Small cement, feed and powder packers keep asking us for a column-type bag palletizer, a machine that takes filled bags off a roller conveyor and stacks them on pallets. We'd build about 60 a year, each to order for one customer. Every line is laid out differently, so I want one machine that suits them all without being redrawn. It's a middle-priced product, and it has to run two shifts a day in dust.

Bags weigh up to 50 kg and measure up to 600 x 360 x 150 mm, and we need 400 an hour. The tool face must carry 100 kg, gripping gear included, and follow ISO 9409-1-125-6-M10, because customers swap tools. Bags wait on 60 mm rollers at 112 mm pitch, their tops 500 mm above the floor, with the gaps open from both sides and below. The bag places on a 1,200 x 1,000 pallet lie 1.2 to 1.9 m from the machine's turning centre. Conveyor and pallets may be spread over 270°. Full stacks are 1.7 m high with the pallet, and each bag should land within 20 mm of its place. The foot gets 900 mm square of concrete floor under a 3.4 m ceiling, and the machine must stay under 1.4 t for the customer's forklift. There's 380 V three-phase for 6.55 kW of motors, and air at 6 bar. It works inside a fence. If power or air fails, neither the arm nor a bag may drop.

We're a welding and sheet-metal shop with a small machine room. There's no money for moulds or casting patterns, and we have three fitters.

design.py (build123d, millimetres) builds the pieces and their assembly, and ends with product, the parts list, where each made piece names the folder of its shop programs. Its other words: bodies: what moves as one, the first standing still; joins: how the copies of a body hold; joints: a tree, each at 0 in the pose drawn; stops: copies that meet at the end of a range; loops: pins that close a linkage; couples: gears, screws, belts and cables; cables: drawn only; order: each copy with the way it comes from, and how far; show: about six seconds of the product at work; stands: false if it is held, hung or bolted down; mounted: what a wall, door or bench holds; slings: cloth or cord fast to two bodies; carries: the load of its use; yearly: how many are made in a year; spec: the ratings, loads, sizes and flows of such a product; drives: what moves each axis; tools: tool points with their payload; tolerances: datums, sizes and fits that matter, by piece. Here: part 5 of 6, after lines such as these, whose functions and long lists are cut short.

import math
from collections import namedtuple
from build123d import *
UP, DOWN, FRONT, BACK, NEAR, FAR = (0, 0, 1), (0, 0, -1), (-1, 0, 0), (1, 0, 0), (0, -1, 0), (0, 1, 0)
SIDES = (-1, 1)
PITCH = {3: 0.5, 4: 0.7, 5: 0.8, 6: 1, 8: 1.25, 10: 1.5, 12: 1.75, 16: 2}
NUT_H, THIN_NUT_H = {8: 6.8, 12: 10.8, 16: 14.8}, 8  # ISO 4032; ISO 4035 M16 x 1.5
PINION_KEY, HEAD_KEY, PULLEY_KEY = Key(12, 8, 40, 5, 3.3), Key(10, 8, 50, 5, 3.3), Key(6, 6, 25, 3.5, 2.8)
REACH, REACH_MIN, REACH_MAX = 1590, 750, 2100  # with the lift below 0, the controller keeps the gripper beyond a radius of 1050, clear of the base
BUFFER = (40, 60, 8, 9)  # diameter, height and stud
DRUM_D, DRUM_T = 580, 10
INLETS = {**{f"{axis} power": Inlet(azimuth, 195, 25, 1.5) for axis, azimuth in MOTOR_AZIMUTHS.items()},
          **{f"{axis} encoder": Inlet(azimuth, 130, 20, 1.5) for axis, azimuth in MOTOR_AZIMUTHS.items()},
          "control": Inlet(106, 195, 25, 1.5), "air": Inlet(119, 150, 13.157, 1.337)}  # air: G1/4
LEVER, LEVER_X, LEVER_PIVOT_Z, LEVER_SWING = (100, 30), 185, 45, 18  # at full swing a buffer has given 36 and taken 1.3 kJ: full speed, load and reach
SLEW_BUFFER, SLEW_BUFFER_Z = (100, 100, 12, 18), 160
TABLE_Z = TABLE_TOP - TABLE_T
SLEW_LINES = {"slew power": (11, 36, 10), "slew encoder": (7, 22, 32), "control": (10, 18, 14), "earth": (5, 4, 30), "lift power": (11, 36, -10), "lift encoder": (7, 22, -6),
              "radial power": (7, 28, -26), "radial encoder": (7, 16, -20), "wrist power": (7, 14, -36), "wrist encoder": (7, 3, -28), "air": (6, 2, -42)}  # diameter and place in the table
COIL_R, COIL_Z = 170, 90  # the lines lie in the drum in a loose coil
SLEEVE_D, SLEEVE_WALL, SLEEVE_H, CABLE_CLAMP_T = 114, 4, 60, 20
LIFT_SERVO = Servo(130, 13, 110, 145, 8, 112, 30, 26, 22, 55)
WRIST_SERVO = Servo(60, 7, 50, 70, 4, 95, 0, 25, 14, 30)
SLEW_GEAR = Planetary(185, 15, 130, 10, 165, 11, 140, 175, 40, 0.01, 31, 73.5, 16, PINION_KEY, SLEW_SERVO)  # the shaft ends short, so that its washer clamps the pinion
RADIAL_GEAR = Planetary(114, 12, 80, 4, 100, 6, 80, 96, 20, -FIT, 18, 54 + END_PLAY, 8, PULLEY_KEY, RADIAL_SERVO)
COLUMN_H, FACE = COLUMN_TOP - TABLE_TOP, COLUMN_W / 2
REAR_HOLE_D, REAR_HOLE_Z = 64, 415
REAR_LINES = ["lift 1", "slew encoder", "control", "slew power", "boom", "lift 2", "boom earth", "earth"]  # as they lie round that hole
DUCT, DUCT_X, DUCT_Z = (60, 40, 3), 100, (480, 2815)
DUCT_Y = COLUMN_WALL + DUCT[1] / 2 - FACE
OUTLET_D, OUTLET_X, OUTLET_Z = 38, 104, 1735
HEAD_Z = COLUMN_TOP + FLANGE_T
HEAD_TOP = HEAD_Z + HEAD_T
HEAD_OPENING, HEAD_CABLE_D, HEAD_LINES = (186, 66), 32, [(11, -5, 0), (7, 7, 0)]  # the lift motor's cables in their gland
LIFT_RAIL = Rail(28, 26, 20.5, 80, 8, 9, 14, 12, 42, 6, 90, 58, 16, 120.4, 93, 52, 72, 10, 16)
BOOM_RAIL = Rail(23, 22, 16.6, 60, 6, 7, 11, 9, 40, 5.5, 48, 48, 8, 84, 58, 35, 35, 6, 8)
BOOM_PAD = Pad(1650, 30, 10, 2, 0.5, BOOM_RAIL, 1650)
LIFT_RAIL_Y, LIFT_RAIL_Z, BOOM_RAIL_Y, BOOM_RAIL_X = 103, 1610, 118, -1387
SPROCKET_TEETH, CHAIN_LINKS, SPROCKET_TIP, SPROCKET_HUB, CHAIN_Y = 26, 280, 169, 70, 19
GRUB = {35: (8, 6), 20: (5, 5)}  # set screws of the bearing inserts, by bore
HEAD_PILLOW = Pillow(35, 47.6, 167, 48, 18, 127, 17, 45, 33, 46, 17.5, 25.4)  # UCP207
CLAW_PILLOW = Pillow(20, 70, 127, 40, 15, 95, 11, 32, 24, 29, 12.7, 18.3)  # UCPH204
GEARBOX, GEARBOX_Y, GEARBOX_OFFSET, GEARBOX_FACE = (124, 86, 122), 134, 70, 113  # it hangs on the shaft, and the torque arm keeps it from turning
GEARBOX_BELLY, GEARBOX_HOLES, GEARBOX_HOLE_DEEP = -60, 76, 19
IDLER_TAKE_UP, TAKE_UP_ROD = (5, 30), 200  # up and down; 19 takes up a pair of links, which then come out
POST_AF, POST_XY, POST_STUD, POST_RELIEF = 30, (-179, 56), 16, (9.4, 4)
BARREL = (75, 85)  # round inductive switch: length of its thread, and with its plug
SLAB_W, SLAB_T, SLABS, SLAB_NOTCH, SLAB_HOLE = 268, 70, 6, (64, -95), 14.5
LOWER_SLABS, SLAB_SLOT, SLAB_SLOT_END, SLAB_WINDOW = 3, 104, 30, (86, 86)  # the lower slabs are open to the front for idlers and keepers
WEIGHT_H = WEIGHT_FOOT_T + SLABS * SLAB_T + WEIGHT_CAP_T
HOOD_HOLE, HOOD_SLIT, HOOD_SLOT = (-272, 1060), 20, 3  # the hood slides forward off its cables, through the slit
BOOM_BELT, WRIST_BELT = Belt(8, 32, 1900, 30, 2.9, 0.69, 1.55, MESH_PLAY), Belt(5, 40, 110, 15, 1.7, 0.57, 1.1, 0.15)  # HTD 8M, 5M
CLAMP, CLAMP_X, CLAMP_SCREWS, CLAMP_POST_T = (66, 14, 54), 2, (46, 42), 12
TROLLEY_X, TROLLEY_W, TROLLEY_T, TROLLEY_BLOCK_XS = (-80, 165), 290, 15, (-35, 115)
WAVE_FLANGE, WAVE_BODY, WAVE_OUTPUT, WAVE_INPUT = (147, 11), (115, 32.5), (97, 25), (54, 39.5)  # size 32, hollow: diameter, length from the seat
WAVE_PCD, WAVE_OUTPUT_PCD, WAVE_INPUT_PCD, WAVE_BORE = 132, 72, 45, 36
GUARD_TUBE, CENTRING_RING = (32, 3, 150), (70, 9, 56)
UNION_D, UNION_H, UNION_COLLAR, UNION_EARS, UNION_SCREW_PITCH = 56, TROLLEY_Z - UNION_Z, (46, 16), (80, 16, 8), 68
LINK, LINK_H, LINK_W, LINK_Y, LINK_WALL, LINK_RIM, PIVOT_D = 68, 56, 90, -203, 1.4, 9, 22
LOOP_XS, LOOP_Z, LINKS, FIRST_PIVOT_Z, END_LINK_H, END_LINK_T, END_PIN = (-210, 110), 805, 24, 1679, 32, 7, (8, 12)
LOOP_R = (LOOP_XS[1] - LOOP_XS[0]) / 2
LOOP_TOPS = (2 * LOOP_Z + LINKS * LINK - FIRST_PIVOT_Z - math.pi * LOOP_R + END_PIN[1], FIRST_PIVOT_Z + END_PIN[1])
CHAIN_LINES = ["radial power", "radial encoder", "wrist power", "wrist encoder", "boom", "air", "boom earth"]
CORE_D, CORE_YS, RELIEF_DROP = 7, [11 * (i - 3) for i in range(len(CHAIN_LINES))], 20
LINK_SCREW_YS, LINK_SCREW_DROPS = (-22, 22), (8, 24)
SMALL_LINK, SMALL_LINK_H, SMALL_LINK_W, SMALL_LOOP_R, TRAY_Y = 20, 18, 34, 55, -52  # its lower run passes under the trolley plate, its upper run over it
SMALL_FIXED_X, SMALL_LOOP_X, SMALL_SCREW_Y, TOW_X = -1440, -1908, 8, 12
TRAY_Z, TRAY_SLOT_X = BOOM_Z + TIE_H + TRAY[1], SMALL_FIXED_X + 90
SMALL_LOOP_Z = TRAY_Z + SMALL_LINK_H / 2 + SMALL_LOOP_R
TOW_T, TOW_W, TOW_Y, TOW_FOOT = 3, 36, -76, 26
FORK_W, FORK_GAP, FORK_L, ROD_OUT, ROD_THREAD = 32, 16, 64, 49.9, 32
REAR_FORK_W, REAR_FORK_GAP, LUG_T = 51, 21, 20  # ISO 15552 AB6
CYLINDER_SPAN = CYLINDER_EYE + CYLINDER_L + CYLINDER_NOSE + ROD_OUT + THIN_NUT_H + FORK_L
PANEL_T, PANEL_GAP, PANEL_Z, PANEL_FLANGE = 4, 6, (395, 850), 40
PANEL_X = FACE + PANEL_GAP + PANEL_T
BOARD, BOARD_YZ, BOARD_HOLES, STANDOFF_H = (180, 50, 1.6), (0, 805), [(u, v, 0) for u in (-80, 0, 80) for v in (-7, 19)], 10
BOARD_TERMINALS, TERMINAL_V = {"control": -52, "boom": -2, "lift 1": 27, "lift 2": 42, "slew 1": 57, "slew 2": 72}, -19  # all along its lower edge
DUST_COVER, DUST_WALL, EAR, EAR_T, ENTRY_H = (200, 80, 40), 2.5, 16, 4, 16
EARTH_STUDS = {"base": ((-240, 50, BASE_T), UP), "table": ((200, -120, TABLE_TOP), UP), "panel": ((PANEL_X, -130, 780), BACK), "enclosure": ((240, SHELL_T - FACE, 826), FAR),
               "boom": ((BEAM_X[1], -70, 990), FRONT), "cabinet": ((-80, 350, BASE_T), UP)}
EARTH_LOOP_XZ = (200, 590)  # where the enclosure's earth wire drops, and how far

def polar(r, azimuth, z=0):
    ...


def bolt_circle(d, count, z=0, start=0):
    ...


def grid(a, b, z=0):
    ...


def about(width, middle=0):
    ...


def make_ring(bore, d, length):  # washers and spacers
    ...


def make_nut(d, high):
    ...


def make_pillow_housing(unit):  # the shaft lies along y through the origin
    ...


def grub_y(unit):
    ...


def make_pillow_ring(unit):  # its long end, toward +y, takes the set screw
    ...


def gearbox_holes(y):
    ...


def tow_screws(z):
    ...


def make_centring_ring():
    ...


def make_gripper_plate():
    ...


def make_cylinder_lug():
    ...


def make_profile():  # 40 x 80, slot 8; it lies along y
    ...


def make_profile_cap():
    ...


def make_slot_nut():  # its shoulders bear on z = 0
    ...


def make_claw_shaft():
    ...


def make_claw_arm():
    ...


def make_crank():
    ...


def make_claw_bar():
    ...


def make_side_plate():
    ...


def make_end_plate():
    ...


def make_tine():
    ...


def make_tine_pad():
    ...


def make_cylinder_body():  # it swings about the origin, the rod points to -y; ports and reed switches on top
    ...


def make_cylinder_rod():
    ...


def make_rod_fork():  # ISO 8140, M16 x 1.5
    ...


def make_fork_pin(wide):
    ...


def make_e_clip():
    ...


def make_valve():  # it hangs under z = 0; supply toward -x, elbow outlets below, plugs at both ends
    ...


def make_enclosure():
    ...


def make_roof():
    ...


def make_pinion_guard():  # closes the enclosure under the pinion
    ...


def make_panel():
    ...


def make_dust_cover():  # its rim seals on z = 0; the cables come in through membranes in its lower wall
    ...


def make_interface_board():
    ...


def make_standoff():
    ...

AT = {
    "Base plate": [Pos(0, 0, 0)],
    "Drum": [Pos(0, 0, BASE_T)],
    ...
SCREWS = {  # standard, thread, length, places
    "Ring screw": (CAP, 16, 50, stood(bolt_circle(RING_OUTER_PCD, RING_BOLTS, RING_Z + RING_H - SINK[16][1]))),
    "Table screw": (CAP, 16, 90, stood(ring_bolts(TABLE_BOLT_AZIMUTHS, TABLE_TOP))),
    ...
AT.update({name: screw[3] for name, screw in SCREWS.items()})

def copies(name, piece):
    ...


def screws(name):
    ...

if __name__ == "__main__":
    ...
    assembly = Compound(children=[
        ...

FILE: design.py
        *copies("Centring ring", make_centring_ring()),  # Centring ring
        *copies("Gripper plate", make_gripper_plate()),  # Gripper plate
        *copies("Cylinder lug", make_cylinder_lug()),  # Cylinder lug
        *copies("Profile", make_profile()),  # Profile
        *copies("Profile cap", make_profile_cap()),  # Profile cap
        *copies("Slot nut", make_slot_nut()),  # Slot nut
        *copies("Claw bearing housing", make_pillow_housing(CLAW_PILLOW)),  # Claw bearing housing
        *copies("Claw bearing ring", make_pillow_ring(CLAW_PILLOW)),  # Claw bearing ring
        *copies("Claw shaft", make_claw_shaft()),  # Claw shaft
        *copies("Claw arm", make_claw_arm()),  # Claw arm
        *copies("Crank", make_crank()),  # Crank
        *copies("Claw bar", make_claw_bar()),  # Claw bar
        *copies("Side plate", make_side_plate()),  # Side plate
        *copies("End plate", make_end_plate()),  # End plate
        *copies("Tine", make_tine()),  # Tine
        *copies("Tine pad", make_tine_pad()),  # Tine pad
        *copies("Cylinder body", make_cylinder_body()),  # Cylinder body
        *copies("Cylinder rod", make_cylinder_rod()),  # Cylinder rod
        *copies("Rod fork", make_rod_fork()),  # Rod fork
        *copies("Rod nut", make_nut(16, THIN_NUT_H)),  # Rod nut
        *copies("Rear pin", make_fork_pin(REAR_FORK_W)),  # Rear pin
        *copies("Fork pin", make_fork_pin(FORK_W)),  # Fork pin
        *copies("E-clip", make_e_clip()),  # E-clip
        *copies("Valve", make_valve()),  # Valve
        *copies("Enclosure", make_enclosure()),  # Enclosure
        *copies("Roof", make_roof()),  # Roof
        *copies("Pinion guard", make_pinion_guard()),  # Pinion guard
        *copies("Panel", make_panel()),  # Panel
        *copies("Panel spacer", make_ring(6.4, 12, PANEL_GAP)),  # Panel spacer
        *copies("Dust cover", make_dust_cover()),  # Dust cover
        *copies("Interface board", make_interface_board()),  # Interface board
        *copies("Standoff", make_standoff()),  # Standoff
        *screws("Ring screw"),  # Ring screw
        *screws("Table screw"),  # Table screw
        *screws("Inner ring screw"),  # Inner ring screw
        *screws("Column screw"),  # Column screw
        *screws("Slew buffer screw"),  # Slew buffer screw
        *screws("Slew flag screw"),  # Slew flag screw
        *screws("Hatch screw"),  # Hatch screw
        *screws("Transport lock screw"),  # Transport lock screw
        *screws("Guide screw"),  # Guide screw
        *screws("Reducer plate screw"),  # Reducer plate screw
        *screws("Slew reducer screw"),  # Slew reducer screw
        *screws("Slew motor screw"),  # Slew motor screw
        *screws("Pinion screw with thread lock"),  # Pinion screw with thread lock
        *screws("Lift rail screw"),  # Lift rail screw
        *screws("Near head plate screw"),  # Near head plate screw
        *screws("Far head plate screw"),  # Far head plate screw
        *screws("Head bearing screw"),  # Head bearing screw
        *screws("Sprocket set screw"),  # Sprocket set screw
        *screws("Head bearing set screw"),  # Head bearing set screw
        *screws("Claw bearing set screw"),  # Claw bearing set screw
        *screws("Gearbox screw"),  # Gearbox screw
        *screws("Torque bush screw"),  # Torque bush screw
        *screws("Lift motor screw"),  # Lift motor screw
        *screws("Cover screw"),  # Cover screw
        *screws("Idler axle screw with thread lock"),  # Idler axle screw with thread lock
        *screws("Idler bracket screw with thread lock"),  # Idler bracket screw with thread lock
        *screws("Lift sensor screw"),  # Lift sensor screw
        *screws("Radial sensor screw"),  # Radial sensor screw
        *screws("Clip screw with thread lock"),  # Clip screw with thread lock
        *screws("Shoe screw"),  # Shoe screw
        *screws("Carriage keeper screw"),  # Carriage keeper screw
        *screws("Weight keeper screw"),  # Weight keeper screw
        *screws("Lift block screw with thread lock"),  # Lift block screw with thread lock
        *screws("Root screw"),  # Root screw
        *screws("Boom rail screw"),  # Boom rail screw
        *screws("Radial reducer screw"),  # Radial reducer screw
        *screws("Radial motor screw"),  # Radial motor screw
        *screws("Pulley screw with thread lock"),  # Pulley screw with thread lock
        *screws("Stub screw"),  # Stub screw
        *screws("Tension screw"),  # Tension screw
        *screws("Tray link screw"),  # Tray link screw
        *screws("Hood screw"),  # Hood screw
        *screws("Bracket screw with thread lock"),  # Bracket screw with thread lock
        *screws("Box screw with thread lock"),  # Box screw with thread lock
        *screws("Bracket link screw"),  # Bracket link screw
        *screws("Box link screw"),  # Box link screw
        *screws("Boom block screw"),  # Boom block screw
        *screws("Upper cheek screw"),  # Upper cheek screw
        *screws("Lower cheek screw"),  # Lower cheek screw
        *screws("Motor plate screw"),  # Motor plate screw
        *screws("Wrist motor screw"),  # Wrist motor screw
        *screws("Pulley set screw"),  # Pulley set screw
        *screws("Wrist reducer screw"),  # Wrist reducer screw
        *screws("Wave pulley screw"),  # Wave pulley screw
        *screws("Tool flange screw"),  # Tool flange screw
        *screws("Clamp post screw"),  # Clamp post screw
        *screws("Belt clamp screw"),  # Belt clamp screw
        *screws("Tow arm screw with thread lock"),  # Tow arm screw with thread lock
        *screws("Tow link screw"),  # Tow link screw
        *screws("Union screw"),  # Union screw
        *screws("Union set screw"),  # Union set screw
        *screws("Flag screw"),  # Flag screw
        *screws("Gripper screw"),  # Gripper screw
        *screws("Profile screw"),  # Profile screw
        *screws("Claw bearing screw"),  # Claw bearing screw
        *screws("Tine screw"),  # Tine screw
        *screws("Valve screw"),  # Valve screw
        *screws("Enclosure screw"),  # Enclosure screw
        *screws("Panel screw"),  # Panel screw
        *screws("Dust cover screw"),  # Dust cover screw
        *screws("Board screw"),  # Board screw
    ])


# The product

WHITE, YELLOW, BLACK = "#dededa paint", "#d9cb12 paint", "#16181c paint"
S235, S355, DC01, C45, ALU = "mild steel S235", "structural steel S355", "steel DC01", "steel C45", "aluminium 6061-T6"
MADE = [  # material, finish, pieces
    (S235, BLACK, ["Base plate", "Drum", "Ring seat", "Gusset", "Stop block", "Lever lug", "Weight foot", "Lower slab", "Weight slab", "Weight cap", "Hanger", "Torque arm"]),
    (S235, WHITE, ["Table", "Cable sleeve", "Lock boss", "Foot block", "Duct", "Lift pad", "Bail", "Top flange", "Root plate", "Boom pad", "Boom web", "Tip web", "Boom tie", "Tip plate", "Drive plate", "Tip shelf", "Tray"]),
    (S355, WHITE, ["Column", "Near beam", "Far beam"]),
    (S235, YELLOW, ["Rim", "Head plate", "Chain bracket", "Bracket lid", "Gripper plate", "Cylinder lug", "Claw shaft", "Claw arm", "Crank", "Claw bar"]),
    (DC01, YELLOW, ["Head cover", "Cover front", "Cover back", "Hood", "Hood cap", "Enclosure", "Roof", "Pinion guard"]),
    (DC01, BLACK, ["Hatch", "Cable box", "Box lid"]),
    (S355, BLACK, ["Carriage plate", "Striker", "Chain comb", "Keeper post", "Stop lever", "Stop dog"]),
    (S235, "zinc steel", ["Reducer plate", "Packer", "Idler bracket", "Carriage keeper", "Weight keeper", "Tension block", "Tow arm", "Switch flag", "Panel"]),
    (C45, "blackened steel", ["Head shaft", "Idler axle", "Idler stub", "Buffer post"]),
    (C45, "bright steel", ["Guide rod"]),
    ("alloy steel 42CrMo4", "blackened steel", ["Pinion"]),
    (ALU, "anodised aluminium", ["Trolley plate", "Cheek", "Wrist plate", "Motor plate", "Clamp post", "Tool flange", "Guard tube", "Centring ring"]),
    ("stainless steel 304", "brushed stainless steel", ["Side plate", "End plate", "Tine"]),
    ("acetal (POM)", "white plastic", ["Shoe"]),
    ("FR4", "green plastic", ["Interface board"]),
]


def tapped(points, way, d, depth, pitch=None, male=False):
    return [{"male": male, "d": d, "pitch": pitch or PITCH[d], "from": list(point), "to": list(Vector(point) + Vector(way) * depth)} for point in points]


def stud(d, length, pitch=None, top=0):
    return tapped([(0, 0, top)], DOWN, d, length, pitch, True)


def bought(name, material, finish, grams, threads=(), **more):
    return {"bought": name, "material": material, "finish": finish, "grams": grams, **({"threads": list(threads)} if threads else {}), **more}


def servo_unit(axis, name, *grams):
    parts = [("stator", "aluminium", "black paint"), ("rotor", "steel", "bright steel"), ("encoder", "PA6", "black plastic"), ("brake", "steel", "black paint")]
    return {f"{axis} motor {part}": bought(name, material, finish, mass) for (part, material, finish), mass in zip(parts, grams)}


def planetary_unit(axis, name, gear, *grams):
    flange = tapped(bolt_circle(gear.circle, 4), DOWN, gear.hole, gear.flange_t) if gear.hole in PITCH else []
    motor = tapped(bolt_circle(gear.servo.circle, 4, -gear.length, 45), UP, gear.servo.screw, 2 * gear.servo.screw)
    return {f"{axis} reducer housing": bought(name, "steel", "dark grey paint", grams[0], flange + motor),
            f"{axis} reducer output": bought(name, "alloy steel", "bright steel", grams[1], tapped([(0, 0, gear.end)], DOWN, gear.end_screw, 2.2 * gear.end_screw)),
            f"{axis} reducer input": bought(name, "alloy steel", "bright steel", grams[2])}


def grub_thread(unit):
    return tapped([(-unit.bore / 2, grub_y(unit), 0)], FRONT, GRUB[unit.bore][0], (unit.rim - unit.bore) / 2)


def block_threads(rail):
    return tapped(grid(rail.along, rail.across, rail.top), DOWN, rail.thread, rail.deep)


RING = "four-point ball slewing ring 510 x 296 x 52, 100 teeth module 5, lip seals, tilting moment 38 kN m"
GEARBOX_NAME = "right-angle hypoid gearbox 30 to 1, hollow shaft 35, 380 N m"
WAVE = "strain wave reducer size 32 with hollow shaft and crossed roller bearing, 80 to 1, 118 N m"
RAIL_30, RAIL_25 = "profile rail and carriage 30, long flanged, 2320 long, 47.3 kN", "profile rail and carriage 25, standard, 1650 long, 26.5 kN"
UCP, UCPH = "self-aligning ball bearing unit P207, shaft 35, 25.7 kN", "self-aligning ball bearing unit PH204 with high base, shaft 20, 12.8 kN"
IDLER = "idler sprocket 12B-1, 26 teeth, on two sealed ball bearings, bore 20"
IDLER_PULLEY = "idler timing pulley HTD 8M-30, 32 teeth, on two sealed ball bearings, bore 20"
CYLINDER = "ISO air cylinder 63 x 50 with rear fork and two reed switches, 1870 N at 6 bar"
OUTER_CHAIN, INNER_CHAIN = "cable chain, pitch 68, 56 x 90, radius 160, 24 links, end links with strain relief", "cable chain, pitch 20, 18 x 34, radius 55"
UNION = "rotary union G1/8, 10 bar, with slip ring of 10 ways, 24 V 2 A, and flexible drive collar"
BOUGHT = {
    "Buffer": bought("polyurethane buffer 40 x 60 with stud M8, 130 J at 22 mm", "TPU", "black rubber", 110, stud(*BUFFER[2:])),
    "Slew buffer": bought("polyurethane buffer 100 x 100 on a steel base tapped M12, 1400 J at 38 mm", "TPU", "black rubber", 1150, tapped([(0, 0, 0)], UP, *SLEW_BUFFER[2:])),
    "Lever pin": bought("fork pin 16 x 131 with clip groove", "steel", "zinc steel", 222),
    "Earth stud": bought("flanged weld stud M6 x 16 for the earth, with two nuts, a toothed lock washer DIN6798 and a ring lug", "mild steel", "zinc steel", 10),
    "Access plug": bought("blanking plug 28", "rubber EPDM", "light grey rubber", 8),
    "Cable clip": bought("screw-on clip for a lead of 4", "PA6", "black plastic", 1),
    "Tube sleeve": bought("edge sleeve for tube 32 x 3", "TPE", "black rubber", 3),
    "Tray sleeve": bought("edge sleeve for tube 30 x 20 x 2", "TPE", "black rubber", 2),
    "Tray grommet": bought("oval cable grommet 100 x 20", "rubber EPDM", "black rubber", 2),
    "Power socket": bought("circular motor connector, three phases, earth and two brake pins, 630 V 28 A, keyed, panel, M25", "brass", "nickel", 110, stud(25, DRUM_T + 2, 1.5)),
    "Encoder socket": bought("circular encoder connector, 8 pins, screened, keyed, panel, M20", "brass", "nickel", 70, stud(20, DRUM_T + 2, 1.5)),
    "Control socket": bought("circular signal connector, 16 pins, 7 A, keyed, panel, M25", "brass", "nickel", 100, stud(25, DRUM_T + 2, 1.5)),
    "Air unit": bought("air filter regulator G1/4, 10 bar, with lockable shut-off, gauge, and a 24 V dump valve and pressure switch on one M12 plug", "aluminium", "grey paint", 620,
                       stud(INLETS["air"].thread, DRUM_T + 2, INLETS["air"].pitch)),
    "Slewing ring outer": bought(RING, "alloy steel", "blackened steel", 24500),
    "Slewing ring inner": bought(RING, "alloy steel", "blackened steel", 17000),
    "Cable clamp": bought("split cable clamp with strain relief, for a bore of 106", "TPE", "black rubber", 200),
    "Large grommet": bought("cable grommet 64", "rubber EPDM", "black rubber", 10),
    "Small grommet": bought("cable grommet 38", "rubber EPDM", "black rubber", 5),
    "Gland": bought("cable gland M32 x 1.5 for two cables", "PA6", "black plastic", 30, stud(HEAD_CABLE_D, 12, 1.5)),
    "Shoe sleeve": bought("flanged spacer sleeve 6.4 x 9 x 12", "steel", "zinc steel", 5),
    "Grease nipple": bought("cone-head lubricating nipple M6", "steel", "zinc steel", 3, stud(6, 5)),
    "Barrel sensor": bought("inductive switch M12 x 1, flush, 24 V PNP, normally closed, range 2, with plug", "brass", "nickel", 35, stud(12, BARREL[0], 1, BARREL[0])),
    "Sensor nut": bought("lock nut M12 x 1", "brass", "nickel", 4, tapped([(0, 0, 0)], UP, 12, 4, 1)),
    "Flat sensor": bought("flat inductive switch, 24 V PNP, range 6", "PBT", "orange plastic", 25),
    **planetary_unit("Slew", "planetary reducer 142, 40 to 1, 450 N m rated and 720 N m peak", SLEW_GEAR, 11500, 4200, 900),
    **planetary_unit("Radial", "planetary reducer 80, 10 to 1, 45 N m", RADIAL_GEAR, 1500, 650, 250),
    **servo_unit("Slew", "AC servo motor 130, 2.3 kW, 3000 rpm, 7.3 N m, 400 V, with 17-bit absolute encoder and spring brake 10 N m", 6200, 2600, 400, 2000),
    **servo_unit("Lift", "AC servo motor 130, 3.1 kW, 3000 rpm, 10 N m, 400 V, with 17-bit absolute encoder and spring brake 10 N m", 7000, 3000, 400, 2000),
    **servo_unit("Radial", "AC servo motor 80, 0.75 kW, 3000 rpm, 2.4 N m, with 17-bit absolute encoder and spring brake 3.2 N m", 1700, 750, 150, 750),
    **servo_unit("Wrist", "AC servo motor 60, 0.4 kW, 3000 rpm, 1.27 N m, with 17-bit absolute encoder", 850, 400, 80),
    "Lift gearbox housing": bought(GEARBOX_NAME, "aluminium", "dark grey paint", 6500,
                                   tapped([(GEARBOX_FACE, y, GEARBOX_OFFSET + z) for y, z, _ in bolt_circle(LIFT_SERVO.circle, 4, 0, 45)], FRONT, LIFT_SERVO.screw, 12)
                                   + tapped(gearbox_holes(GEARBOX[1] / 2), NEAR, 8, GEARBOX_HOLE_DEEP)),
    "Torque bush": bought("rubber-metal bush 10 x 30 x 24", "steel", "blackened steel", 55),
    "Lift gearbox output": bought(GEARBOX_NAME, "alloy steel", "bright steel", 1900),
    "Lift gearbox input": bought(GEARBOX_NAME, "alloy steel", "bright steel", 1250),
    "Wrist reducer housing": bought(WAVE, "alloy steel", "grey steel", 3060),
    "Wrist reducer output": bought(WAVE, "bearing steel", "bright steel", 900, tapped(bolt_circle(WAVE_OUTPUT_PCD, 12, -WAVE_OUTPUT[1]), UP, 5, 7.5)),
    "Wrist reducer input": bought(WAVE, "alloy steel", "bright steel", 400, tapped(bolt_circle(WAVE_INPUT_PCD, 6, WAVE_INPUT[1]), DOWN, 4, 4.5)),
    **{name: bought(f"parallel key DIN6885 A {key.w} x {key.h} x {key.length}", C45, "bright steel", round(key.w * key.h * key.length / 135))
       for name, key in (("Pinion key", PINION_KEY), ("Head key", HEAD_KEY), ("Pulley key", PULLEY_KEY))},
    "Lock washer M12": bought("serrated safety lock washer VS 12, 13 x 18 x 1.5", "steel", "zinc steel", 1.3),
    "Washer M8": {"bought": "ISO7089 M8"},
    "Heavy washer M8": bought("heavy washer DIN7349 M8", "steel", "zinc steel", 9),
    "Heavy washer M12": bought("heavy washer DIN7349 M12", "steel", "zinc steel", 27),
    "Large washer M8": bought("large washer ISO7093 M8", "steel", "zinc steel", 6),
    "Large washer M16": bought("large washer ISO7093 M16", "steel", "zinc steel", 41),
    "Nut M12": {"bought": "ISO4032 M12"},
    "Nut M16": {"bought": "ISO4032 M16"},
    "Jam nut": {"bought": "ISO4032 M8"},
    "Take-up nut": {"bought": "ISO4032 M8"},
    "Take-up rod": {"bought": f"ROD M8x{TAKE_UP_ROD}"},
    "Tie rod": {"bought": f"ROD M12x{WEIGHT_H + 10}"},
    "Dowel": {"bought": "ISO2338 10x24"},
    "Tool pin": bought("parallel pin ISO 2338 10 h8 x 24", "steel", "bright steel", 15),
    "E-clip": {"bought": "DIN6799 12"},
    "Lift rail": bought(RAIL_30, "bearing steel", "ground steel", 10400),
    "Lift block": bought(RAIL_30, "bearing steel", "ground steel", 1440, block_threads(LIFT_RAIL)),
    "Boom rail": bought(RAIL_25, "bearing steel", "ground steel", 5300),
    "Boom block": bought(RAIL_25, "bearing steel", "ground steel", 510, block_threads(BOOM_RAIL)),
    "Head bearing housing": bought(UCP, "cast iron", "green paint", 1380),
    "Head bearing ring": bought(UCP, "bearing steel", "bright steel", 216, grub_thread(HEAD_PILLOW)),
    "Claw bearing housing": bought(UCPH, "cast iron", BLACK, 800),
    "Claw bearing ring": bought(UCPH, "bearing steel", "bright steel", 80, grub_thread(CLAW_PILLOW)),
    "Sprocket": bought("sprocket 12B-1, 26 teeth, bore 35, keyway 10, hardened teeth", C45, "blackened steel", 1820, tapped([(-HEAD_PILLOW.bore / 2, 0, CHAIN_Y - 7)], FRONT, 8, 17.5)),
    "Idler sprocket": bought(IDLER, C45, "blackened steel", 1800),
    "Idler sprocket bearing": bought(IDLER, "bearing steel", "bright steel", 100),
    "Lift chain": bought(f"roller chain 12B-1, {CHAIN_LINKS} links, 28.9 kN, matched pair", "steel", "blackened steel", 6200),
    "Lower bellows": bought("way bellows 298 x 58, 44 folds, 75 to 1950 long, with hook-and-loop ends, lower", "fabric", "black fabric", 650),
    "Upper bellows": bought("way bellows 298 x 58, 44 folds, 75 to 1950 long, with hook-and-loop ends, upper", "fabric", "black fabric", 650),
    "Drive pulley": bought("timing pulley HTD 8M-30, 32 teeth, bore 20, keyway", C45, "blackened steel", 1200),
    "Idler pulley": bought(IDLER_PULLEY, C45, "blackened steel", 1050),
    "Idler pulley bearing": bought(IDLER_PULLEY, "bearing steel", "bright steel", 140),
    "Boom belt": bought("timing belt HTD 8M-30, 4056 long, steel cord", "TPU", "white plastic", 760, flexible=True),
    "Belt clamp": bought("clamping plate for timing belt HTD 8M-30", "aluminium", "aluminium", 130,
                         tapped([(x, -CLAMP[1], z) for x, z, _ in grid(*CLAMP_SCREWS)], FAR, 5, CLAMP[1] + BOOM_BELT.land + BOOM_BELT.back)),
    "Wave pulley": bought("timing pulley HTD 5M-15, 40 teeth, bore 36, flanged for six M4", "aluminium", "aluminium", 120),
    "Motor pulley": bought("timing pulley HTD 5M-15, 40 teeth, bore 14, keyway", "aluminium", "aluminium", 170, tapped([(-WRIST_SERVO.shaft / 2, 0, 0)], FRONT, 5, 22)),
    "Wrist belt": bought("timing belt HTD 5M-15, 420 long", "rubber CR", "black rubber", 25, flexible=True),
    "Cable chain": bought(OUTER_CHAIN, "PA6", "black plastic", 2600, flexible=True),
    "Cable chain pivots": bought(OUTER_CHAIN, "PA6", "#e0c020 plastic", 90, flexible=True),
    "End link": bought(OUTER_CHAIN, "PA6", "black plastic", 40, tapped([(LINK_H / 2, y, -z) for y in LINK_SCREW_YS for z in LINK_SCREW_DROPS], FRONT, 6, END_LINK_T)),
    "Boom cable chain": bought(INNER_CHAIN, "PA6", "black plastic", 240,
                               tapped([(SMALL_FIXED_X - SMALL_LOOP_X - 12, side * SMALL_SCREW_Y, TRAY_Z - SMALL_LOOP_Z) for side in SIDES], UP, 4, 5.5), flexible=True),
    "Towed link": bought(INNER_CHAIN, "PA6", "black plastic", 10, tapped([(x - TOW_X, TOW_Y - TRAY_Y, 0) for x, _, _ in tow_screws(0)], FAR, 4, 8)),
    "Rotary union rotor": bought(UNION, "aluminium", "aluminium", 200, tapped([(-GUARD_TUBE[0] / 2, 0, -UNION_COLLAR[1] / 2)], FRONT, 5, 7)),
    "Rotary union stator": bought(UNION, "aluminium", "black paint", 400, tapped([(x, 0, UNION_H) for x in about(UNION_SCREW_PITCH)], DOWN, 4, UNION_EARS[2])),
    "Tine pad": bought("self-adhesive non-slip rubber strip 25 x 3, 120 long", "rubber NBR", "light grey rubber", 11),
    "Profile": bought("aluminium profile 40 x 80, slot 8, 600 long", "aluminium 6063-T6", "anodised aluminium", 2000),
    "Profile cap": bought("end cap for profile 40 x 80", "PA6", "black plastic", 14),
    "Slot nut": bought("T-slot nut for profile, slot 8, M8", "mild steel", "zinc steel", 13, tapped([(0, 0, 1.2)], DOWN, 8, 7.6)),
    "Cylinder body": bought(CYLINDER, "aluminium", "#26282c paint", 1750),
    "Cylinder rod": bought(CYLINDER, "chromed steel C45", "chrome", 560, tapped([(0, FORK_L + THIN_NUT_H - CYLINDER_SPAN, 0)], NEAR, 16, ROD_THREAD, 1.5, True)),
    "Rod fork": bought("rod fork ISO 8140 M16 x 1.5", "steel", "zinc steel", 380, tapped([(0, FORK_L, 0)], NEAR, 16, FORK_L / 2, 1.5)),
    "Rod nut": {"bought": "ISO4035 M16x1.5"},
    "Rear pin": bought("fork pin 16 x 51 with clip groove", "steel", "zinc steel", 96),
    "Fork pin": bought("fork pin 16 x 32 with clip groove", "steel", "zinc steel", 66),
    # The tees of the hose and the junctions of the leads are drawn as part of the valves
    "Valve": bought("pneumatic solenoid valve 5/2, G1/4, 24 V DC 2 W, two coils, with non-return inlet, hand bleed, fittings, plugs in and out and two switch inputs", "aluminium", "black plastic", 330),
    "Panel spacer": bought("spacer sleeve 6.4 x 12 x 6", "steel", "zinc steel", 4),
    "Dust cover": bought("cover 200 x 80 x 40 with foam seal and membrane cable entries, IP54", "PC", "clear", 120),
    "Standoff": bought("hexagon standoff M3 x 10, male and female", "brass", "nickel", 2, stud(3, 6) + tapped([(0, 0, STANDOFF_H)], DOWN, 3, 6)),
    **{name: {"bought": f"{standard} M{d}x{length}"} for name, (standard, d, length, _) in SCREWS.items()},
}
PIECES = {**{name: {"folder": name.lower().replace(" ", "_"), "material": material, "finish": finish} for material, finish, names in MADE for name in names}, **BOUGHT}
for name in ("Table screw", "Near head plate screw", "Far head plate screw"):
    PIECES[name]["finish"] = "zinc steel"
PIECES["Buffer post"]["threads"] = stud(12, POST_STUD - POST_RELIEF[1], top=-POST_RELIEF[1])


def each(*names):
    """The copies of these pieces; "Tine 1-6" gives some of them."""
    found = []
    for name in names:
        first, last = 1, len(AT.get(name, ()))
        if name not in AT:
            name, numbers = name.rsplit(" ", 1)
            first, last = int(numbers.split("-")[0]), int(numbers.split("-")[-1])
        found += [f"{name}-{number}" for number in range(first, last + 1)]
    return found


def joined(kind, piece, *others):
    return [[copy, other, kind] for copy in each(piece) for other in each(*others)]


def paired(kind, pieces, others):
    return [[copy, other, kind] for copy, other in zip(each(pieces), each(others))]


def claw(n):
    return each(f"Claw shaft {n}", f"Crank {n}", f"Side plate {2 * n - 1}-{2 * n}", f"End plate {2 * n - 1}-{2 * n}", f"Claw arm {2 * n - 1}-{2 * n}", f"Claw bar {2 * n - 1}-{2 * n}", f"Claw bearing ring {2 * n - 1}-{2 * n}",
                f"Claw bearing set screw {2 * n - 1}-{2 * n}", f"Tine {6 * n - 5}-{6 * n}", f"Tine pad {6 * n - 5}-{6 * n}", f"Tine screw {12 * n - 11}-{12 * n}")


BODIES = {  # chains and belts run round their wheels, but each is listed with the body that carries these
    "base": each("Base plate", "Drum", "Ring seat", "Gusset", "Stop block", "Slew buffer", "Slew buffer screw", "Lever lug", "Lever pin", "E-clip 5", "Hatch", "Hatch screw", "Earth stud 1", "Earth stud 6",
                 "Power socket", "Encoder socket", "Control socket", "Air unit", "Slewing ring outer", "Ring screw", "Slew flag screw"),
    "stop lever": each("Stop lever"),
    "turret": each("Slewing ring inner", "Stop dog", "Table", "Table screw", "Nut M16", "Inner ring screw", "Column screw", "Foot block", "Dowel 3-4", "Rim", "Lock boss", "Cable sleeve",
                   "Cable clamp", "Large grommet", "Small grommet 1", "Access plug", "Earth stud 2-4", "Cable clip 1-12", "Clip screw with thread lock 1-12", "Gland",
                   "Grease nipple", "Transport lock screw", "Barrel sensor 1-2", "Sensor nut 1-2", "Buffer post 1-2", "Buffer 1-2", "Take-up rod", "Take-up nut", "Reducer plate", "Reducer plate screw",
                   "Slew reducer housing", "Slew reducer screw", "Slew motor stator", "Slew motor brake", "Slew motor encoder", "Slew motor screw", "Column", "Duct", "Lift pad", "Bail", "Top flange", "Lift rail",
                   "Lift rail screw", "Guide rod", "Guide screw", "Head plate", "Near head plate screw", "Far head plate screw", "Packer", "Head bearing housing", "Heavy washer M12", "Head bearing screw", "Lift gearbox housing",
                   "Gearbox screw", "Torque arm", "Torque bush", "Torque bush screw", "Lift motor stator", "Lift motor brake", "Lift motor encoder", "Lift motor screw", "Head cover", "Cover front", "Cover back", "Cover screw", "Lift chain",
                   "Idler axle", "Idler sprocket bearing", "Idler bracket", "Idler axle screw with thread lock", "Washer M8", "Idler bracket screw with thread lock", "Flat sensor 1-2",
                   "Lift sensor screw", "Lower bellows", "Upper bellows", "Cable chain", "Cable chain pivots", "End link 2", "Chain bracket", "Bracket lid", "Bracket screw with thread lock", "Bracket link screw", "Enclosure",
                   "Roof", "Pinion guard", "Enclosure screw", "Panel", "Panel spacer", "Panel screw", "Dust cover", "Dust cover screw",
                   "Interface board", "Standoff", "Board screw"),
    "pinion": each("Pinion", "Pinion key", "Large washer M16", "Pinion screw with thread lock", "Slew reducer output"),
    "slew rotor": each("Slew motor rotor", "Slew reducer input"),
    "head shaft": each("Head shaft", "Head key", "Sprocket", "Sprocket set screw", "Head bearing ring", "Head bearing set screw", "Lift gearbox output"),
    "lift rotor": each("Lift motor rotor", "Lift gearbox input"),
    "near idler": each("Idler sprocket 1"),
    "far idler": each("Idler sprocket 2"),
    "counterweight": each("Weight foot", "Lower slab", "Weight slab", "Weight cap", "Hanger", "Tie rod", "Nut M12", "Shoe", "Shoe sleeve", "Shoe screw", "Chain comb 3-4", "Keeper post 3-4",
                          "Weight keeper", "Weight keeper screw"),
    "boom": each("Carriage plate", "Striker", "Chain comb 1-2", "Keeper post 1-2", "Carriage keeper", "Carriage keeper screw", "Lift block", "Lift block screw with thread lock", "Dowel 1-2", "Root plate", "Lock washer M12", "Root screw", "Near beam",
                 "Far beam", "Boom pad", "Boom web", "Tip web", "Boom tie", "Buffer post 3-4", "Buffer 3-8", "Earth stud 5", "Cable clip 13-17", "Clip screw with thread lock 13-17",
                 "Tip plate", "Drive plate", "Tip shelf", "Hood", "Hood cap", "Hood screw", "Small grommet 2", "Boom rail", "Boom rail screw",
                 "Radial reducer housing", "Radial reducer screw", "Radial motor stator", "Radial motor brake", "Radial motor encoder", "Radial motor screw", "Idler stub", "Idler pulley bearing", "Large washer M8 2",
                 "Pulley screw with thread lock 2", "Stub screw", "Tension block", "Jam nut", "Tension screw", "Boom belt", "Tray", "Tray sleeve", "Tray grommet", "Tray link screw", "Boom cable chain", "Flat sensor 3-5",
                 "Radial sensor screw", "Cable box", "Box lid", "Box screw with thread lock", "Box link screw", "End link 1"),
    "drive pulley": each("Drive pulley", "Pulley key", "Large washer M8 1", "Pulley screw with thread lock 1", "Radial reducer output"),
    "radial rotor": each("Radial motor rotor", "Radial reducer input"),
    "idler pulley": each("Idler pulley"),
    "trolley": each("Trolley plate", "Boom block", "Boom block screw", "Cheek", "Upper cheek screw", "Lower cheek screw", "Wrist plate", "Motor plate", "Motor plate screw", "Clamp post",
                    "Clamp post screw", "Belt clamp", "Belt clamp screw", "Tow arm", "Tow arm screw with thread lock", "Tow link screw", "Towed link", "Wrist reducer housing", "Wrist reducer screw", "Wrist belt",
                    "Wrist motor stator", "Wrist motor encoder", "Wrist motor screw", "Barrel sensor 3", "Sensor nut 3", "Switch flag 1-2", "Flag screw 1-4", "Small grommet 3", "Rotary union stator", "Union screw"),
    "wave generator": each("Wrist reducer input", "Wave pulley", "Wave pulley screw"),
    "wrist rotor": each("Wrist motor rotor", "Motor pulley", "Pulley set screw"),
    "gripper": each("Wrist reducer output", "Tool flange", "Tool flange screw", "Switch flag 3", "Flag screw 5-6", "Guard tube", "Tube sleeve", "Centring ring", "Tool pin", "Gripper plate", "Gripper screw", "Cylinder lug", "Profile",
                    "Profile cap", "Profile screw", "Slot nut", "Claw bearing housing", "Heavy washer M8", "Claw bearing screw", "Valve", "Valve screw", "Rotary union rotor", "Union set screw"),
    **{f"{side} {part}": members for n, side in ((1, "near"), (2, "far")) for part, members in (
        ("claw", claw(n)), ("cylinder", each(f"Cylinder body {n}", f"Rear pin {n}", f"E-clip {n}")), ("rod", each(f"Cylinder rod {n}", f"Rod nut {n}", f"Rod fork {n}", f"Fork pin {n}", f"E-clip {n + 2}")))},
}

JOINS = [
    # MAG fillet welds; stitched along the pads, the duct and the sheet covers
    *joined("weld", "Drum", "Base plate", "Ring seat", "Gusset"), *joined("weld", "Base plate", "Gusset", "Lever lug"), *joined("weld", "Stop block", "Base plate", "Drum", "Ring seat"),
    *joined("weld", "Table", "Rim", "Cable sleeve", "Lock boss"), *joined("weld", "Column", "Foot block", "Duct", "Lift pad", "Bail", "Top flange"),
    *joined("weld", "Head cover", "Cover front", "Cover back"), *joined("weld", "Hanger", "Weight foot", "Chain comb 3-4", "Keeper post 3-4"), *joined("weld", "Carriage plate", "Striker", "Chain comb 1-2", "Keeper post 1-2"),
    *joined("weld", "Near beam", "Root plate", "Tip plate", "Boom tie", "Boom pad 1", "Boom web 1"), *joined("weld", "Far beam", "Root plate", "Tip plate", "Boom tie", "Boom pad 2", "Boom web 2"),
    *joined("weld", "Boom web", "Root plate", "Drive plate"), *joined("weld", "Tip plate", "Tip shelf"), *joined("weld", "Hood", "Hood cap"),
    *joined("weld", "Chain bracket", "Bracket lid"), *joined("weld", "Cable box", "Box lid"), *joined("weld", "Enclosure", "Roof", "Pinion guard"), *joined("weld", "Gripper plate", "Cylinder lug"),
    *joined("weld", "Claw shaft 1", "Claw arm 1-2", "Crank 1"), *joined("weld", "Claw arm 1-2", "Claw bar 1-2"),
    *joined("weld", "Claw shaft 2", "Claw arm 3-4", "Crank 2"), *joined("weld", "Claw arm 3-4", "Claw bar 3-4"),
    *joined("press", "Carriage plate", "Dowel 1-2"), *joined("press", "Gripper plate", "Tool pin"), *joined("press", "Profile 1", "Profile cap 1-2"), *joined("press", "Profile 2", "Profile cap 3-4"),
    *joined("press", "Cable sleeve", "Cable clamp"), *joined("press", "Column", "Large grommet", "Small grommet 1"), *joined("press", "Hood", "Small grommet 2"),
    *joined("press", "Trolley plate", "Small grommet 3"), *joined("press", "Guard tube", "Tube sleeve"), *joined("press", "Table", "Access plug 1-2", "Dowel 3-4"), *joined("press", "Torque arm", "Torque bush"),
    *joined("press", "Column", "Access plug 3"), *joined("press", "Pinion", "Slew reducer output"), *joined("press", "Tray", "Tray sleeve", "Tray grommet"),
    *joined("weld", "Tip web", "Tip plate", "Tip shelf"), *joined("weld", "Tip web 1", "Near beam"), *joined("weld", "Tip web 2", "Far beam"), *joined("weld", "Tray", "Boom tie"),
    *[join for n, piece in enumerate(("Base plate", "Table", "Panel", "Enclosure", "Root plate", "Base plate")) for join in joined("weld", f"Earth stud {n + 1}", piece)],
    *paired("snap", "E-clip 1-2", "Rear pin"), *paired("snap", "E-clip 3-4", "Fork pin"), *paired("snap", "E-clip 5", "Lever pin"),
    *paired("glue", "Guard tube", "Tool flange"), *paired("glue", "Tine pad", "Tine"),
    # The bellows are held by self-adhesive hook-and-loop tape and pull off by hand
    *joined("glue", "Lower bellows", "Table", "Striker 1"), *joined("glue", "Upper bellows", "Head plate", "Striker 2"),
]


def point_of(place):
    return list(place.position)


def way_of(place, way=UP):
    return [round(value, 6) for value in (place * Pos(way)).position - place.position]


def hinge(name, on, place, axis=UP, moves=None, **more):
    return {"name": name, "type": "hinge", "on": on, "moves": moves or name, "at": point_of(place), "axis": way_of(place, axis), **more}


def slide(name, on, place, axis, span, moves=None):
    return {"name": name, "type": "slide", "on": on, "moves": moves or name, "at": point_of(place), "axis": way_of(place, axis), "range": list(span)}


def geared(rotor, joint, ratio, unit):
    return {"follows": rotor, "drive": joint, "ratio": ratio, "between": [f"{unit} input-1", f"{unit} output-1"], "unit": True}


def belted(follows, joint, follower, driver, belt):
    return {"follows": follows, "drive": joint, "between": [follower, driver], "belt": belt}


def servo_drive(joint, rated, peak, speed, **more):
    return {"joint": joint, "by": each(f"{joint.title()} motor stator", f"{joint.title()} motor rotor"), "rated": rated, "peak": peak, "speed": speed, **more}


def put(names, way=None, travel=0):
    """One step; names are parted by commas, and a group's starts with @."""
    step = {"put": [copy for name in names.split(", ") for copy in ([name] if name[0] == "@" else each(name))]}
    return {**step, "from": list(way), "travel": travel} if way else step


def fit(name, travel=None, *then):
    """The steps that bring these screws or like pieces in along their own axes; then: the further moves of their way out."""
    ways = {}
    for copy in each(name):
        piece, number = copy.rsplit("-", 1)
        ways.setdefault(tuple(way_of(AT[piece][int(number) - 1])), []).append(copy)
    travel = travel or SCREWS[piece][2] + 5
    return [{"put": group, "path": [[travel * value for value in way], *map(list, then)]} if then else {"put": group, "from": list(way), "travel": travel} for way, group in ways.items()]


def led(names, *moves):
    return {**put(names), "path": [list(move) for move in moves]}


def laid(names):  # chains are fed in open and then linked, belts are laid round their pulleys
    return {**put(names), "in_place": "wound"}


def from_hatch(name, drop, level=100):
    """The steps that bring these pieces in through the drum's hatch at this level, up beside the sleeve, and the last rise along their axes."""
    steps = []
    for copy in each(name):
        piece, number = copy.rsplit("-", 1)
        x, y, z = AT[piece][int(number) - 1].position
        share = min(1, 100 / math.hypot(x, y))
        moves = [(0, 0, -drop), (x * (share - 1), y * (share - 1), 0), (0, 0, level + drop - z), (-x * share, -y * share, 0), (-DRUM_D, 0, 0)]
        steps.append({"put": [copy], "path": [list(move) for move in moves if any(move)]})
    return steps


def group(name, *steps):
    return {"group": name, "steps": list(steps)}


def claw_steps(n):
    out, pair, along = (NEAR, FAR)[n - 1], f"{2 * n - 1}-{2 * n}", (BACK, FRONT)[n - 1]
    back, inward = [-value for value in along], [-value for value in out]
    return group(f"claw {n}", put(f"Claw shaft {n}"), put(f"Crank {n}", along, 120), put(f"Claw arm {2 * n - 1}", back, 80), put(f"Claw arm {2 * n}", along, 80), put(f"Claw bar {pair}", inward, 100),
                 put(f"Side plate {pair}, End plate {pair}", inward, 100), put(f"Tine {6 * n - 5}-{6 * n}", inward, 100), *fit(f"Tine screw {12 * n - 11}-{12 * n}", 40), put(f"Tine pad {6 * n - 5}-{6 * n}", UP, 10),
                 put(f"Claw bearing housing {2 * n - 1}, Claw bearing ring {2 * n - 1}", back, 200), put(f"Claw bearing housing {2 * n}, Claw bearing ring {2 * n}", along, 200),
                 *fit(f"Claw bearing set screw {pair}", 80), put(f"@cylinder {n}", UP, 60), *fit(f"Fork pin {n}", 45, (0, 0, 100)), put(f"E-clip {n + 2}", UP, 25))


def cylinder_steps(n):
    return group(f"cylinder {n}", put(f"Cylinder body {n}, Cylinder rod {n}"), *[put(f"{name} {n}", (NEAR, FAR)[n - 1], 40) for name in ("Rod nut", "Rod fork")])


def slot_nuts_in_turn():
    return sorted(range(1, len(AT["Slot nut"]) + 1), key=lambda n: AT["Slot nut"][n - 1].position.Y)


ORDER = [
    put("Base plate"), *fit("Earth stud 1", 20), *fit("Earth stud 6", 20), put("Lever lug", UP, 30), put("Drum", UP, 50), put("Stop block", UP, 250), put("Ring seat", UP, 60),
    *[put(f"Gusset {n}", UP, 300) for n in (1, 2, 3, 4)],
    led("Stop lever", (0, 60, 0), (-LEVER_X, 0, 0), (0, 0, 300)), *fit("Lever pin", 140), put("E-clip 5", UP, 25), led("Slew buffer", (-LEVER_X, 0, 0), (0, 0, 200)),
    *fit("Slew buffer screw", 38, (-LEVER_X, 0, 0), (0, 0, 200)),
    *fit("Power socket", 130), *fit("Encoder socket", 130), *fit("Control socket", 130), *fit("Air unit", 130), *fit("Slew flag screw"),
    put("Slewing ring outer, Slewing ring inner", UP, 80), *fit("Ring screw", 70),

    group("table", put("Table"), put("Cable sleeve", DOWN, 30), put("Lock boss", DOWN, 30), put("Rim", UP, 100), *fit("Earth stud 2", 20), put("Dowel 3-4", UP, 30), put("Cable clamp", DOWN, 40),
          *fit("Access plug 1-2", 20), *fit("Cable clip 1-4", 20), *fit("Clip screw with thread lock 1-4")),
    put("@table", UP, 80), *from_hatch("Stop dog", 30, 170), *fit("Table screw"), *from_hatch("Nut M16 1-6", 21), *from_hatch("Inner ring screw", 66),
    group("column", put("Column"), put("Foot block", DOWN, 30), put("Duct", UP, 2400), put("Lift pad", FRONT, 30), put("Bail 1", NEAR, 30), put("Bail 2", FAR, 30), put("Top flange", UP, 30)),
    put("@column", UP, 60), *from_hatch("Column screw", 91), put("Guide rod", UP, 2500), *from_hatch("Guide screw", 110), *fit("Large grommet", 20), *fit("Small grommet 1", 20),
    *fit("Grease nipple", 20), put("Nut M16 7", UP, 20), *fit("Transport lock screw"), *fit("Barrel sensor 1-2", 80), *fit("Sensor nut 1-2", 30),
    group("panel", put("Panel"), *fit("Earth stud 3", 20), put("Standoff", BACK, 20), put("Interface board", BACK, 60), *fit("Board screw"), put("Dust cover", BACK, 60), *fit("Dust cover screw", 50)),
    put("Panel spacer", BACK, 20), put("@panel", BACK, 300), *fit("Panel screw", 300),
    put("Reducer plate", UP, 30), *fit("Heavy washer M12 5-8", 20), *fit("Reducer plate screw"),
    group("slew reducer", put("Slew reducer housing, Slew reducer output, Slew reducer input"), put("Pinion key", BACK, 90), put("Pinion", DOWN, 60), *fit("Large washer M16", 25),
          *fit("Pinion screw with thread lock", 45)),
    put("@slew reducer", UP, 300), *fit("Slew reducer screw", 200),
    put("Slew motor stator, Slew motor rotor, Slew motor brake, Slew motor encoder", UP, 350), *fit("Slew motor screw"),

    group("idlers", put("Idler axle"), put("Idler sprocket 1, Idler sprocket bearing 1", NEAR, 40), put("Idler sprocket 2, Idler sprocket bearing 2", FAR, 40),
          put("Idler bracket 1", NEAR, 30), put("Idler bracket 2", FAR, 30), *fit("Idler axle screw with thread lock", 60)),
    put("@idlers", FRONT, 300), *fit("Washer M8", 150), *fit("Idler bracket screw with thread lock", 150), put("Take-up rod", UP, 2550), *from_hatch("Take-up nut 1", 45), *from_hatch("Take-up nut 2", 40),
    *fit("Buffer post 1-2", 30), *fit("Buffer 1-2", 20),
    *fit("Flat sensor 1-2", 150), *fit("Lift sensor screw", 150), *fit("Cable clip 5-12", 150), *fit("Clip screw with thread lock 5-12", 150),
    put("Lift rail", FRONT, 150), *fit("Lift rail screw", 150), put("Lift block 1, Lift block 3", UP, 2050), put("Lift block 2, Lift block 4", UP, 1800),
    group("counterweight", put("Weight foot"), put("Hanger", UP, 30), put("Chain comb 3-4", FRONT, 150), put("Keeper post 3-4", FRONT, 150),
          *[put(f"Lower slab {n + 1}", UP, 250) for n in range(LOWER_SLABS)], *[put(f"Weight slab {n + 1}", UP, 30) for n in range(SLABS - LOWER_SLABS)],
          put("Weight cap", UP, 30), put("Tie rod", UP, 530), put("Nut M12", UP, 30), put("Shoe 1-2", DOWN, 20), put("Shoe 3-4", UP, 20), *fit("Shoe sleeve", 20), *fit("Shoe screw")),
    put("@counterweight", UP, 900),
    group("head shaft", put("Head shaft"), put("Head key 1", BACK, 20), put("Sprocket 1", NEAR, 100), put("Sprocket 2", FAR, 200), *fit("Sprocket set screw", 80),
          put("Head bearing housing 1, Head bearing ring 1", NEAR, 60), put("Head bearing housing 2, Head bearing ring 2", FAR, 150), *fit("Head bearing set screw", 90),
          put("Head key 2", BACK, 90)),
    group("head", put("Head plate"), *fit("Gland", 20), put("Packer", UP, 20), put("@head shaft", UP, 60), *fit("Heavy washer M12 1-4", 90), *fit("Head bearing screw", 140)),
    put("@head", UP, 60), *fit("Near head plate screw"), *fit("Far head plate screw"),
    put("Lift gearbox housing, Lift gearbox output, Lift gearbox input", FAR, 160),
    group("torque arm", put("Torque arm"), put("Torque bush", FAR, 30)), put("@torque arm", FAR, 60), *fit("Gearbox screw"), *fit("Torque bush screw"),
    put("Lift motor stator, Lift motor rotor, Lift motor brake, Lift motor encoder", BACK, 220), *fit("Lift motor screw", 200),
    group("carriage", put("Carriage plate"), put("Striker 1", DOWN, 20), put("Striker 2", UP, 20), put("Chain comb 1-2", BACK, 60), put("Keeper post 1-2", BACK, 60),
          put("Dowel 1-2", FRONT, 30)),
    put("@carriage", FRONT, 150), *fit("Lift block screw with thread lock", 100), laid("Lift chain 1"), laid("Lift chain 2"),
    *[led(f"Carriage keeper {n}", (2.6, 0, 0), (0, side * 24, 0), (0, 0, 400), (-150, 0, 0)) for n, side in zip((1, 2), SIDES)], *fit("Carriage keeper screw"),
    *fit("Buffer post 3-4", 30), *fit("Buffer 3-4", 20),
    *[led(f"Weight keeper {n}", (-130.5, 0, 0), (0, -side * 24, 0), (-120, 0, 0)) for n, side in zip((1, 2), SIDES)], *fit("Weight keeper screw", 220), *fit("Access plug 3", 20),

    group("wrist motor", put("Motor plate"), put("Wrist motor stator, Wrist motor rotor, Wrist motor encoder", UP, 50), *fit("Wrist motor screw", 140), put("Motor pulley", DOWN, 40),
          *fit("Pulley set screw", 40)),
    group("tool flange", put("Tool flange"), put("Guard tube", UP, 50), *fit("Tube sleeve", 30), *fit("Switch flag 3", 20), *fit("Flag screw 5-6")),
    group("trolley top", put("Trolley plate"), *fit("Small grommet 3", 20), put("Clamp post", UP, 20), *fit("Clamp post screw"), put("Tow arm", UP, 20), *fit("Tow arm screw with thread lock", 90)),
    group("trolley", put("Wrist plate"), put("Wrist reducer housing, Wrist reducer output, Wrist reducer input", DOWN, 60), *fit("Wrist reducer screw", 40), put("Wave pulley", UP, 20),
          *fit("Wave pulley screw"), put("@tool flange", DOWN, 120), *fit("Tool flange screw", 60), *fit("Barrel sensor 3", 100), *fit("Sensor nut 3", 60),
          put("Cheek", UP, 70), *fit("Lower cheek screw", 110), put("@wrist motor", UP, 180), *fit("Motor plate screw"), laid("Wrist belt"),
          put("Rotary union rotor, Rotary union stator", UP, 130), *fit("Union set screw", 80),
          *fit("Switch flag 1-2", 80), *fit("Flag screw 1-4", 80)),
    group("radial drive", put("Radial reducer housing, Radial reducer output, Radial reducer input"), put("Pulley key", NEAR, 60), put("Radial motor stator, Radial motor rotor, Radial motor brake, Radial motor encoder", DOWN, 50),
          *fit("Radial motor screw", 160)),

    group("boom", put("Root plate"), put("Near beam, Far beam", FRONT, 30), put("Boom tie", DOWN, 160), put("Tip plate", FRONT, 30), put("Boom web", UP, 160), put("Drive plate", UP, 90),
          put("Boom pad", UP, 160), put("Tray", UP, 160), put("Tip web", UP, 160), put("Tip shelf", UP, 90), *fit("Earth stud 5", 20), *fit("Cable clip 13-17", 20), *fit("Clip screw with thread lock 13-17"),
          *fit("Flat sensor 3-5", 20), *fit("Radial sensor screw"), *fit("Tray sleeve", 20), *fit("Tray grommet", 20),
          put("Boom rail", UP, 160), *fit("Boom rail screw", 160),
          *[led(f"Boom block {n + 1}", (REACH + BOOM_RAIL_X + (BOOM_PAD.rail_length + BOOM_RAIL.length) / 2 + 2 - TROLLEY_BLOCK_XS[n % 2], 0, 0), (0, 100 * SIDES[n // 2], 0)) for n in range(4)],
          put("@radial drive", DOWN, 300), *fit("Radial reducer screw", 90), put("Drive pulley", UP, 60), *fit("Large washer M8 1", 30), *fit("Pulley screw with thread lock 1", 40),
          put("Idler stub", UP, 70), led("Tension block", (120, 0, 0), (0, 0, -240)), *fit("Stub screw", 260), led("Jam nut", (0, 0, -45), (130, 0, 0), (0, 0, -200)), *fit("Tension screw"),
          *fit("Buffer 5-8", 20), put("Idler pulley, Idler pulley bearing", UP, 60), *fit("Large washer M8 2", 30),
          *fit("Pulley screw with thread lock 2", 40), put("@trolley top", UP, 100), *fit("Boom block screw", 110), put("@trolley", DOWN, 230), *fit("Upper cheek screw", 110), *fit("Union screw", 110),
          laid("Boom belt"), put("Belt clamp", NEAR, 10), *fit("Belt clamp screw"),
          laid("Boom cable chain, Towed link"), *fit("Tray link screw", 30, (150, 0, 0), (0, 0, -200)), *fit("Tow link screw")),
    put("@boom", FRONT, 100), *[step for name in ("Lock washer M12", "Root screw") for n, side in zip((1, 5), SIDES) for step in (
        *fit(f"{name} {n}", 35, (0, 0, -200)), *fit(f"{name} {n + 1}", 31, (0, -side * 78, 0), (0, 0, -300)), *fit(f"{name} {n + 2}-{n + 3}", 32, (0, 0, 200)))],

    group("gripper", put("Gripper plate"), put("Cylinder lug", DOWN, 20), put("Tool pin", UP, 30), put("Centring ring", UP, 30), put("Valve", DOWN, 120), *fit("Valve screw", 140),
          put("Profile", DOWN, 120), *[put(f"Slot nut {n}", FAR, 600) for n in slot_nuts_in_turn()], *fit("Profile screw"), *fit("Profile cap", 20)),
    put("@gripper", DOWN, 30), *fit("Gripper screw"),
    cylinder_steps(1), claw_steps(1), put("@claw 1", DOWN, 100), cylinder_steps(2), claw_steps(2), led("@claw 2", (0, 0, -20), (0, 500, 0)),
    *[step for first, last, out in ((1, 2, -200), (3, 6, 200), (7, 8, -200)) for step in (
        *fit(f"Heavy washer M8 {first}-{last}", 10, (out, 0, 0)), *fit(f"Claw bearing screw {first}-{last}", 35, (out, 0, 0)))],
    *fit("Rear pin 1", 60, (0, 300, 0)), *fit("Rear pin 2", 60, (0, -300, 0)), led("E-clip 1", (0, 0, 25), (0, 300, 0)), led("E-clip 2", (0, 0, 25), (0, -300, 0)),

    group("hood", put("Hood"), put("Hood cap", FRONT, 20)), led("@hood", (-70, 0, 0), (0, 0, 280)), *fit("Hood screw"), *fit("Small grommet 2", 20),
    group("cable box", put("Cable box"), put("Box lid", UP, 20)), put("@cable box", NEAR, 60), *fit("Box screw with thread lock"),
    group("bracket", put("Chain bracket"), put("Bracket lid", UP, 20)), put("@bracket", NEAR, 60), *fit("Bracket screw with thread lock", 120),
    laid("Cable chain, Cable chain pivots, End link"), *fit("Bracket link screw"), *fit("Box link screw"),
    put("Lower bellows", FRONT, 150), put("Upper bellows", FRONT, 150),
    group("head cover", put("Head cover"), put("Cover front", NEAR, 20), put("Cover back", FAR, 20)), put("@head cover", UP, 240), *fit("Cover screw"),
    group("enclosure", put("Enclosure"), *fit("Earth stud 4", 20), put("Roof", UP, 120), put("Pinion guard", DOWN, 20)), put("@enclosure", BACK, 280), *fit("Enclosure screw"),
    put("Hatch", FRONT, 60), *fit("Hatch screw"),
]


def cable(d, *stretches, finish="black rubber"):
    """Each stretch is a body and the corners that the cable passes on it; they are rounded at three diameters."""
    corners = [(body, Vector(point)) for body, *points in stretches for point in points]
    legs = [b - a for (_, a), (_, b) in zip(corners, corners[1:])]
    rooms = [leg.length / (1 if n in (0, len(legs) - 1) else 2) - 0.5 for n, leg in enumerate(legs)]
    through = [(*corners[0], legs[0])]
    for (body, corner), before, after, room in zip(corners[1:], legs, legs[1:], map(min, rooms, rooms[1:])):
        cut = min(3 * d * math.tan(math.radians(before.get_angle(after)) / 2) + 1, room)
        through += [(body, corner - before.normalized() * cut, before), (body, corner + after.normalized() * cut, after)] if cut > 0.5 else [(body, corner, after)]
    through.append((*corners[-1], legs[-1]))
    return {"d": d, "finish": finish, "through": [[body, [round(value, 1) for value in point], [round(value, 3) for value in way.normalized()]] for body, point, way in through]}


def on_stud(name):
    point, way = EARTH_STUDS[name]
    return tuple(Vector(point) + Vector(way) * 7)


def service_loop(start, end):
    """A wire that hangs slack, so that it stays on both studs while the enclosure is drawn off."""
    x, z = EARTH_LOOP_XZ
    return start, (x, *start[1:]), (x, start[1], z), (*end[:2], z), end


def up_the_drum(name, *start):
    """Round the drum in a loose coil, which gives as the column turns, and up through the clamp."""
    _, x, y = SLEW_LINES[name]
    r, z = COIL_R + x, COIL_Z - y
    return ("base", *start, *[polar(r, azimuth, z) for azimuth in (190, 230)], (x, -r, z), (x, y, z)), ("turret", (x, y, TABLE_Z - SLEEVE_H - 3))


def from_socket(name):
    (azimuth, z, _, _), (_, x, y), r = INLETS[name], SLEW_LINES[name], DRUM_D / 2 - DRUM_T - 2
    return up_the_drum(name, polar(r, azimuth, z), polar(r - 60, azimuth, z), polar(COIL_R + x, 150, COIL_Z - y))


def rear_hole(name):
    """The two corners of a line's way through the column's rear wall, from the inside."""
    y, z, _ = polar(18, 45 * REAR_LINES.index(name))
    return [(x, y, REAR_HOLE_Z + z) for x in (FACE - 45, FACE + 42)]


def to_panel(name):
    way = rear_hole(name)
    return (*SLEW_LINES[name][1:], way[0][2]), *way


def to_board(name, start):
    """Up the panel and through the dust cover to a terminal of the interface board."""
    x, y, z = PANEL_X + ENTRY_H, BOARD_YZ[0] + BOARD_TERMINALS[name], BOARD_YZ[1] + TERMINAL_V - 3
    return start, (*start[:2], start[2] + 90), (x, y, z - 130), (x, y, z)


def in_bundle(name):
    """A line's place among those of the cable chain, where they pass duct and grommets."""
    n = CHAIN_LINES.index(name)
    return polar(9 * (n < 6), 60 * n)[:2]


def to_boom(name, start):
    """Up the duct, out through the bracket and round the cable chain; the loop rolls with the chain."""
    (across, along), y = in_bundle(name), LINK_Y + CORE_YS[CHAIN_LINES.index(name)]
    x, z = OUTLET_X + across, OUTLET_Z + along
    loop = [(sum(LOOP_XS) / 2 + across, y, LOOP_Z + rise) for across, rise, _ in [polar(LOOP_R / math.cos(math.radians(15)), -15 - 30 * i) for i in range(6)]]
    return "turret", start, (x, DUCT_Y + along, start[2]), (x, DUCT_Y + along, z), (x, y, z), (LOOP_XS[1], y, LOOP_TOPS[1] - RELIEF_DROP), *loop


def socket_to_boom(name):
    return *from_socket(name), to_boom(name, (*SLEW_LINES[name][1:], REAR_HOLE_Z - in_bundle(name)[1]))


def from_chain(name, across):
    """From the chain's moving end in through the hood."""
    (x, z), y, top = in_bundle(name), LINK_Y + CORE_YS[CHAIN_LINES.index(name)], LOOP_TOPS[0]
    x, z = HOOD_HOLE[0] + x, HOOD_HOLE[1] + z
    return (LOOP_XS[0], y, top - END_LINK_H - RELIEF_DROP), (LOOP_XS[0], y, top + 2), (x, y, z), (x, across, z)


def to_head(name, duct_x, line, plug):
    """Up the duct and through the gland to the lift motor."""
    (d, x, y), foot = line, REAR_HOLE_Z + 10
    over = HEAD_TOP + 38 + 2 * d
    return (*from_socket(name), ("turret", (*SLEW_LINES[name][1:], foot), (duct_x, DUCT_Y, foot), (duct_x, DUCT_Y, HEAD_Z - 160), (DUCT_X + x, DUCT_Y + y, HEAD_Z - 40), (DUCT_X + x, DUCT_Y + y, over),
                                 (plug[0], 30, over), (plug[0], 30, plug[2]), plug))
